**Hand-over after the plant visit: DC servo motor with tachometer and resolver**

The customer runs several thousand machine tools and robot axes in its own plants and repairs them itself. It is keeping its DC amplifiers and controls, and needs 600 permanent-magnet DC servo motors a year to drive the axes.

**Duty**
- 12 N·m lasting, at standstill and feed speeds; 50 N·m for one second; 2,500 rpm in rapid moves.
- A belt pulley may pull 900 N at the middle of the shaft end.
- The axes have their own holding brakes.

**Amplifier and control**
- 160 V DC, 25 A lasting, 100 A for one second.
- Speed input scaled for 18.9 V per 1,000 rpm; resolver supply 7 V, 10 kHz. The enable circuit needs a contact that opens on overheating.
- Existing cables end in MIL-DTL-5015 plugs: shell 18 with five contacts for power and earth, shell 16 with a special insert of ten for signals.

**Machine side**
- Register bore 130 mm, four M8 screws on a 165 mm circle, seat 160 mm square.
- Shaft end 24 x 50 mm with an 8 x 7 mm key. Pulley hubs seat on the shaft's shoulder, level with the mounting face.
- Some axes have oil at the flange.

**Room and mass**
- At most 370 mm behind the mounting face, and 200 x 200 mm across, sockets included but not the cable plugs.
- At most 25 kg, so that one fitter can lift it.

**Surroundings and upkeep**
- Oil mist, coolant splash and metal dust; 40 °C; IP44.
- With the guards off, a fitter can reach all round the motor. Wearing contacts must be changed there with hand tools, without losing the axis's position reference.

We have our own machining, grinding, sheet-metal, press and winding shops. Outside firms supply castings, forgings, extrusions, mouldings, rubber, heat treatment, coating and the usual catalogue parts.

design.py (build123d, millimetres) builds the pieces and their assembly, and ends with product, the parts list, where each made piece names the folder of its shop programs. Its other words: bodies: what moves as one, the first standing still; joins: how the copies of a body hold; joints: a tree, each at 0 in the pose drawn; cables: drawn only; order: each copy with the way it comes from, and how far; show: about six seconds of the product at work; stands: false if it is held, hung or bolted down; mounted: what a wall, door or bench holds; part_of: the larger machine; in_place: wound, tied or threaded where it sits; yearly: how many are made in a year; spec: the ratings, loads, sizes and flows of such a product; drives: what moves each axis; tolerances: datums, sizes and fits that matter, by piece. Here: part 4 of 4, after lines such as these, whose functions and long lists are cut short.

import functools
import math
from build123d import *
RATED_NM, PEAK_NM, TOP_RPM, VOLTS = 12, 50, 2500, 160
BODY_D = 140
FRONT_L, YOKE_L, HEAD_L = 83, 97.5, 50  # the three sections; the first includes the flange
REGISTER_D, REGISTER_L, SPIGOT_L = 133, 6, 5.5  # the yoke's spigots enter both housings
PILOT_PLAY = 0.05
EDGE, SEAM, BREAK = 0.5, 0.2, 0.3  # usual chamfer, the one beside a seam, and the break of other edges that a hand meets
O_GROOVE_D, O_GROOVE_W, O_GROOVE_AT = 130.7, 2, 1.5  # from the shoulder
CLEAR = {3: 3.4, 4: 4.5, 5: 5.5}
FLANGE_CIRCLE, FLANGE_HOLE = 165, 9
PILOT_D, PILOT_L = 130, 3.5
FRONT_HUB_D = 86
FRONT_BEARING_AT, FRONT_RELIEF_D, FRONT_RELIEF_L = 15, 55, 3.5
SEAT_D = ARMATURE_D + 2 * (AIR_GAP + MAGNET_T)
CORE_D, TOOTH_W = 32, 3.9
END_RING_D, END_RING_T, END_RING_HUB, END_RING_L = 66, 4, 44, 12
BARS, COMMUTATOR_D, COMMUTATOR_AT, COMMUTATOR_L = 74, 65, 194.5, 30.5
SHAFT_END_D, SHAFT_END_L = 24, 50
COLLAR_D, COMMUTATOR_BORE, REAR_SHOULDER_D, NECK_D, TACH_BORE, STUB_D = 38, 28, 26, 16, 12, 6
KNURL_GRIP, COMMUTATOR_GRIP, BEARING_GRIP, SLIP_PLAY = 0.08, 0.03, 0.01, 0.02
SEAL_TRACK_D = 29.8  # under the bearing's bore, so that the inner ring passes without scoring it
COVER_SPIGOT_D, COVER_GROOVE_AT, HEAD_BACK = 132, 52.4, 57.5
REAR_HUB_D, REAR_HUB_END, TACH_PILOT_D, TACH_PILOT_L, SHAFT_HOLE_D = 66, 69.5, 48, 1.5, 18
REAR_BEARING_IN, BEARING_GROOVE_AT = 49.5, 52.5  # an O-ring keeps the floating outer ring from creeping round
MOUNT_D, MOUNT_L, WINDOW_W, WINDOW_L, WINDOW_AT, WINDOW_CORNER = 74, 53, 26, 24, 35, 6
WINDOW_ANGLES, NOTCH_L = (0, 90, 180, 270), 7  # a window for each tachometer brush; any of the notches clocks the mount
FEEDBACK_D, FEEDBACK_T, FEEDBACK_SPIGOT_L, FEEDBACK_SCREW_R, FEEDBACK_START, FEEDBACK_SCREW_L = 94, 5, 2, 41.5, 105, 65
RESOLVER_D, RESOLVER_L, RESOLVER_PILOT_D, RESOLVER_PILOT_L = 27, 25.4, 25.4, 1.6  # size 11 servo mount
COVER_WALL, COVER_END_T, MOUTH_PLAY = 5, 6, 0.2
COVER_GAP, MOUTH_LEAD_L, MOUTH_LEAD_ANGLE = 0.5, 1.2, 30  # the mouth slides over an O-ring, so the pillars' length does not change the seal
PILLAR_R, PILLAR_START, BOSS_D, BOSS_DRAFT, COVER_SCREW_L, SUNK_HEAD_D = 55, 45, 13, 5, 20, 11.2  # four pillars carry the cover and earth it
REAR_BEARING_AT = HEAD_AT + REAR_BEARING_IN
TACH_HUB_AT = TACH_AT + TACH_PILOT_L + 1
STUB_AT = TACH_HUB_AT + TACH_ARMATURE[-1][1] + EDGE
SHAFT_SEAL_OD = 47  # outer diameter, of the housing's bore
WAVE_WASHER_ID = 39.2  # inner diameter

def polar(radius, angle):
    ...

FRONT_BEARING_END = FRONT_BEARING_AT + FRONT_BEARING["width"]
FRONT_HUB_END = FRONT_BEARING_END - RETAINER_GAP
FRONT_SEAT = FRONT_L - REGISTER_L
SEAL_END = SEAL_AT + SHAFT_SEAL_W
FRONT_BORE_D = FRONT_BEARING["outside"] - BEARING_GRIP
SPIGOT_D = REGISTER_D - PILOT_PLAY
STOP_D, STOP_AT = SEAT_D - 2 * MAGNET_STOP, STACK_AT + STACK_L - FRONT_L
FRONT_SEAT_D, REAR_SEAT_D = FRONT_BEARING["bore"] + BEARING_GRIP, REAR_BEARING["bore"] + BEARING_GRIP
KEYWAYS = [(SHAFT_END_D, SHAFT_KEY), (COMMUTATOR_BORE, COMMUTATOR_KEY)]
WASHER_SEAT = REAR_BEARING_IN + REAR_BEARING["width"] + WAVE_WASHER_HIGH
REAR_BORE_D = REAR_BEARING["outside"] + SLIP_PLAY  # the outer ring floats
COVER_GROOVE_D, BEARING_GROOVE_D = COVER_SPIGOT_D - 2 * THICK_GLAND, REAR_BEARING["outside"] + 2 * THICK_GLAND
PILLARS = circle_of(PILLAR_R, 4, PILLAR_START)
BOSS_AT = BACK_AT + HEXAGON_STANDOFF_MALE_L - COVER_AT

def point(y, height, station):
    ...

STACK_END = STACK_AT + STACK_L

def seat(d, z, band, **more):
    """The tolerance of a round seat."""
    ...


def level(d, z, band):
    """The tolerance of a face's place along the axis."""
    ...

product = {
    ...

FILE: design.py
    "show": [{"move": {"shaft": 720}, "seconds": 1.5}, {"move": {"shaft": 810}, "seconds": 0.5}, {"move": {"shaft": 900}, "seconds": 0.5},
             {"move": {"shaft": 1260}, "seconds": 2, "steady": True}, {"move": {"shaft": 0}, "seconds": 2}],
    "tolerances": {
        "Front housing": {"general": "ISO 2768-mK", "datums": [[PILOT_D / 2 + 3, 0, 0], [PILOT_D / 2, 0, -PILOT_L / 2]], "features": [
            seat(PILOT_D, -PILOT_L / 2, "h7", ra=1.6), seat(SHAFT_SEAL_OD, SEAL_END - 2, "H8", position=0.1, ra=1.6), seat(REGISTER_D, FRONT_SEAT + 2, "H7", position=0.05, ra=1.6),
            seat(FRONT_BORE_D, FRONT_BEARING_AT + 8, [-0.014, 0.005], position=0.05, ra=0.8),  # M6
            level(FRONT_RELIEF_D + 3, FRONT_BEARING_AT, 0.03), level(FRONT_HUB_D - 8, FRONT_HUB_END, 0.03), level(BODY_D - 3, FRONT_L, 0.05)]},
        "Shaft": {"general": "ISO 2768-mK", "datums": [[COLLAR_D / 2 - 2, 0, FRONT_BEARING_END], [FRONT_SEAT_D / 2, 0, FRONT_BEARING_AT + 2]], "features": [
            seat(SHAFT_END_D, -SHAFT_END_L / 2, "js6", position=0.02, ra=0.8), seat(SEAL_TRACK_D, SEAL_END, "h8", position=0.02, ra=0.4),
            seat(FRONT_SEAT_D, FRONT_BEARING_AT + 8, [-0.008, 0.001], ra=0.4), seat(REAR_SEAT_D, REAR_BEARING_AT + 8, [-0.008, 0.001], position=0.02, ra=0.4),  # both k5
            seat(CORE_D + KNURL_GRIP, STACK_END, "js7", position=0.05), seat(COMMUTATOR_BORE + COMMUTATOR_GRIP, COMMUTATOR_AT + 4, "js6", position=0.02),
            seat(TACH_BORE - SLIP_PLAY, TACH_HUB_AT + 8, "h7", position=0.03), seat(STUB_D - SLIP_PLAY, STUB_AT + 3, "h7", position=0.03),
            level(REAR_SHOULDER_D - 3, REAR_BEARING_AT, 0.1), level(NECK_D - 2, TACH_HUB_AT, 0.1),
            *[{"at": [0, d / 2 - key["sunk"] + 1, key["at"] + key["length"] / 2], "size": key["band"]} for d, key in KEYWAYS]]},  # P9, across each keyway and its round ends
        "End ring": {"general": "ISO 2768-mK", "datums": [[END_RING_HUB / 2, 0, 0], [CORE_D / 2, 0, END_RING_L / 2]], "features": [seat(CORE_D, END_RING_L / 2, "H7")]},
        "Yoke": {"general": "ISO 2768-mK", "datums": [[BODY_D / 2 - 2, 0, 0], [SPIGOT_D / 2, 0, -O_GROOVE_AT / 2]], "features": [
            *[seat(SPIGOT_D, z, "h7", position=0.04, ra=1.6) for land in (O_GROOVE_AT / 2, O_GROOVE_AT + O_GROOVE_W + EDGE) for z in (-land, YOKE_L + land)],
            seat(SEAT_D, STOP_AT / 2, "H8", position=0.05),
            *[seat(O_GROOVE_D, z, "h9", ra=1.6) for z in (-O_GROOVE_AT - O_GROOVE_W / 2, YOKE_L + O_GROOVE_AT + O_GROOVE_W / 2)], level(BODY_D - 3, YOKE_L, 0.05)]},
        "Brush housing": {"general": "ISO 2768-mK", "datums": [[BODY_D / 2 - 2, 0, 0], [REGISTER_D / 2, 0, REGISTER_L / 2]], "features": [
            seat(REGISTER_D, REGISTER_L / 2, "H7", ra=1.6), seat(BEARING_GROOVE_D, BEARING_GROOVE_AT + 1, "H9"),
            *[seat(REAR_BORE_D, z, "JS6", position=0.03, ra=0.8) for z in (BEARING_GROOVE_AT - 1, WASHER_SEAT - 5)],
            seat(COVER_SPIGOT_D - MOUTH_PLAY, COVER_GROOVE_AT - 1, "h9"), seat(COVER_GROOVE_D, COVER_GROOVE_AT + 1, "h9", ra=1.6),
            seat(REAR_HUB_D - PILOT_PLAY, HEAD_BACK + 5, "h7", position=0.05), seat(TACH_PILOT_D - PILOT_PLAY, REAR_HUB_END + EDGE, "h7", position=0.05),
            level(WAVE_WASHER_ID + 3, WASHER_SEAT, 0.05), level(BODY_D - 3, HEAD_L, 0.1), level(2 * PILLAR_R - 10, HEAD_BACK, 0.05), level(REAR_HUB_D - 8, REAR_HUB_END, 0.1)]},
        "Feedback mount": {"general": "ISO 2768-mK", "datums": [[*polar(MOUNT_D / 2 - 1, 45), 0], [REAR_HUB_D / 2, 0, 2 * NOTCH_L]], "features": [seat(REAR_HUB_D, 2 * NOTCH_L, "H8")]},
        "Feedback plate": {"general": "ISO 2768-mK", "datums": [[MOUNT_D / 2 - 1, 0, 0], [(REAR_HUB_D - PILOT_PLAY) / 2, 0, -EDGE]], "features": [
            seat(REAR_HUB_D - PILOT_PLAY, -EDGE, "h7"), seat(RESOLVER_PILOT_D, FEEDBACK_T / 2, "H7", position=0.05)]},
        "Rear cover": {"general": "ISO 2768-mK", "datums": [[BODY_D / 2, 0, 0], [COVER_SPIGOT_D / 2, 0, 2 * MOUTH_LEAD_L]], "features": [
            seat(COVER_SPIGOT_D, 2 * MOUTH_LEAD_L, "H9", ra=1.6), *[{"at": [x + CLEAR[5] - 1, y, BOSS_AT], "place": 0.1} for x, y in PILLARS]]},
    },
    "spec": {
        "grams": 21000,
        "volts": VOLTS, "watts": 3300, "ip": 44, "rpm": TOP_RPM,  # the watts are drawn in rapid moves, at rated current and top speed
        "mates": [["Front housing-1", f"PCD {FLANGE_CIRCLE}"]],
        "loads": [{"joint": "shaft", "newton_metres": PEAK_NM}, {"on": "Shaft-1", "newtons": 900, "way": [0, 0, -1], "at": point(0, 0, -SHAFT_END_L / 2)}],
    },
}
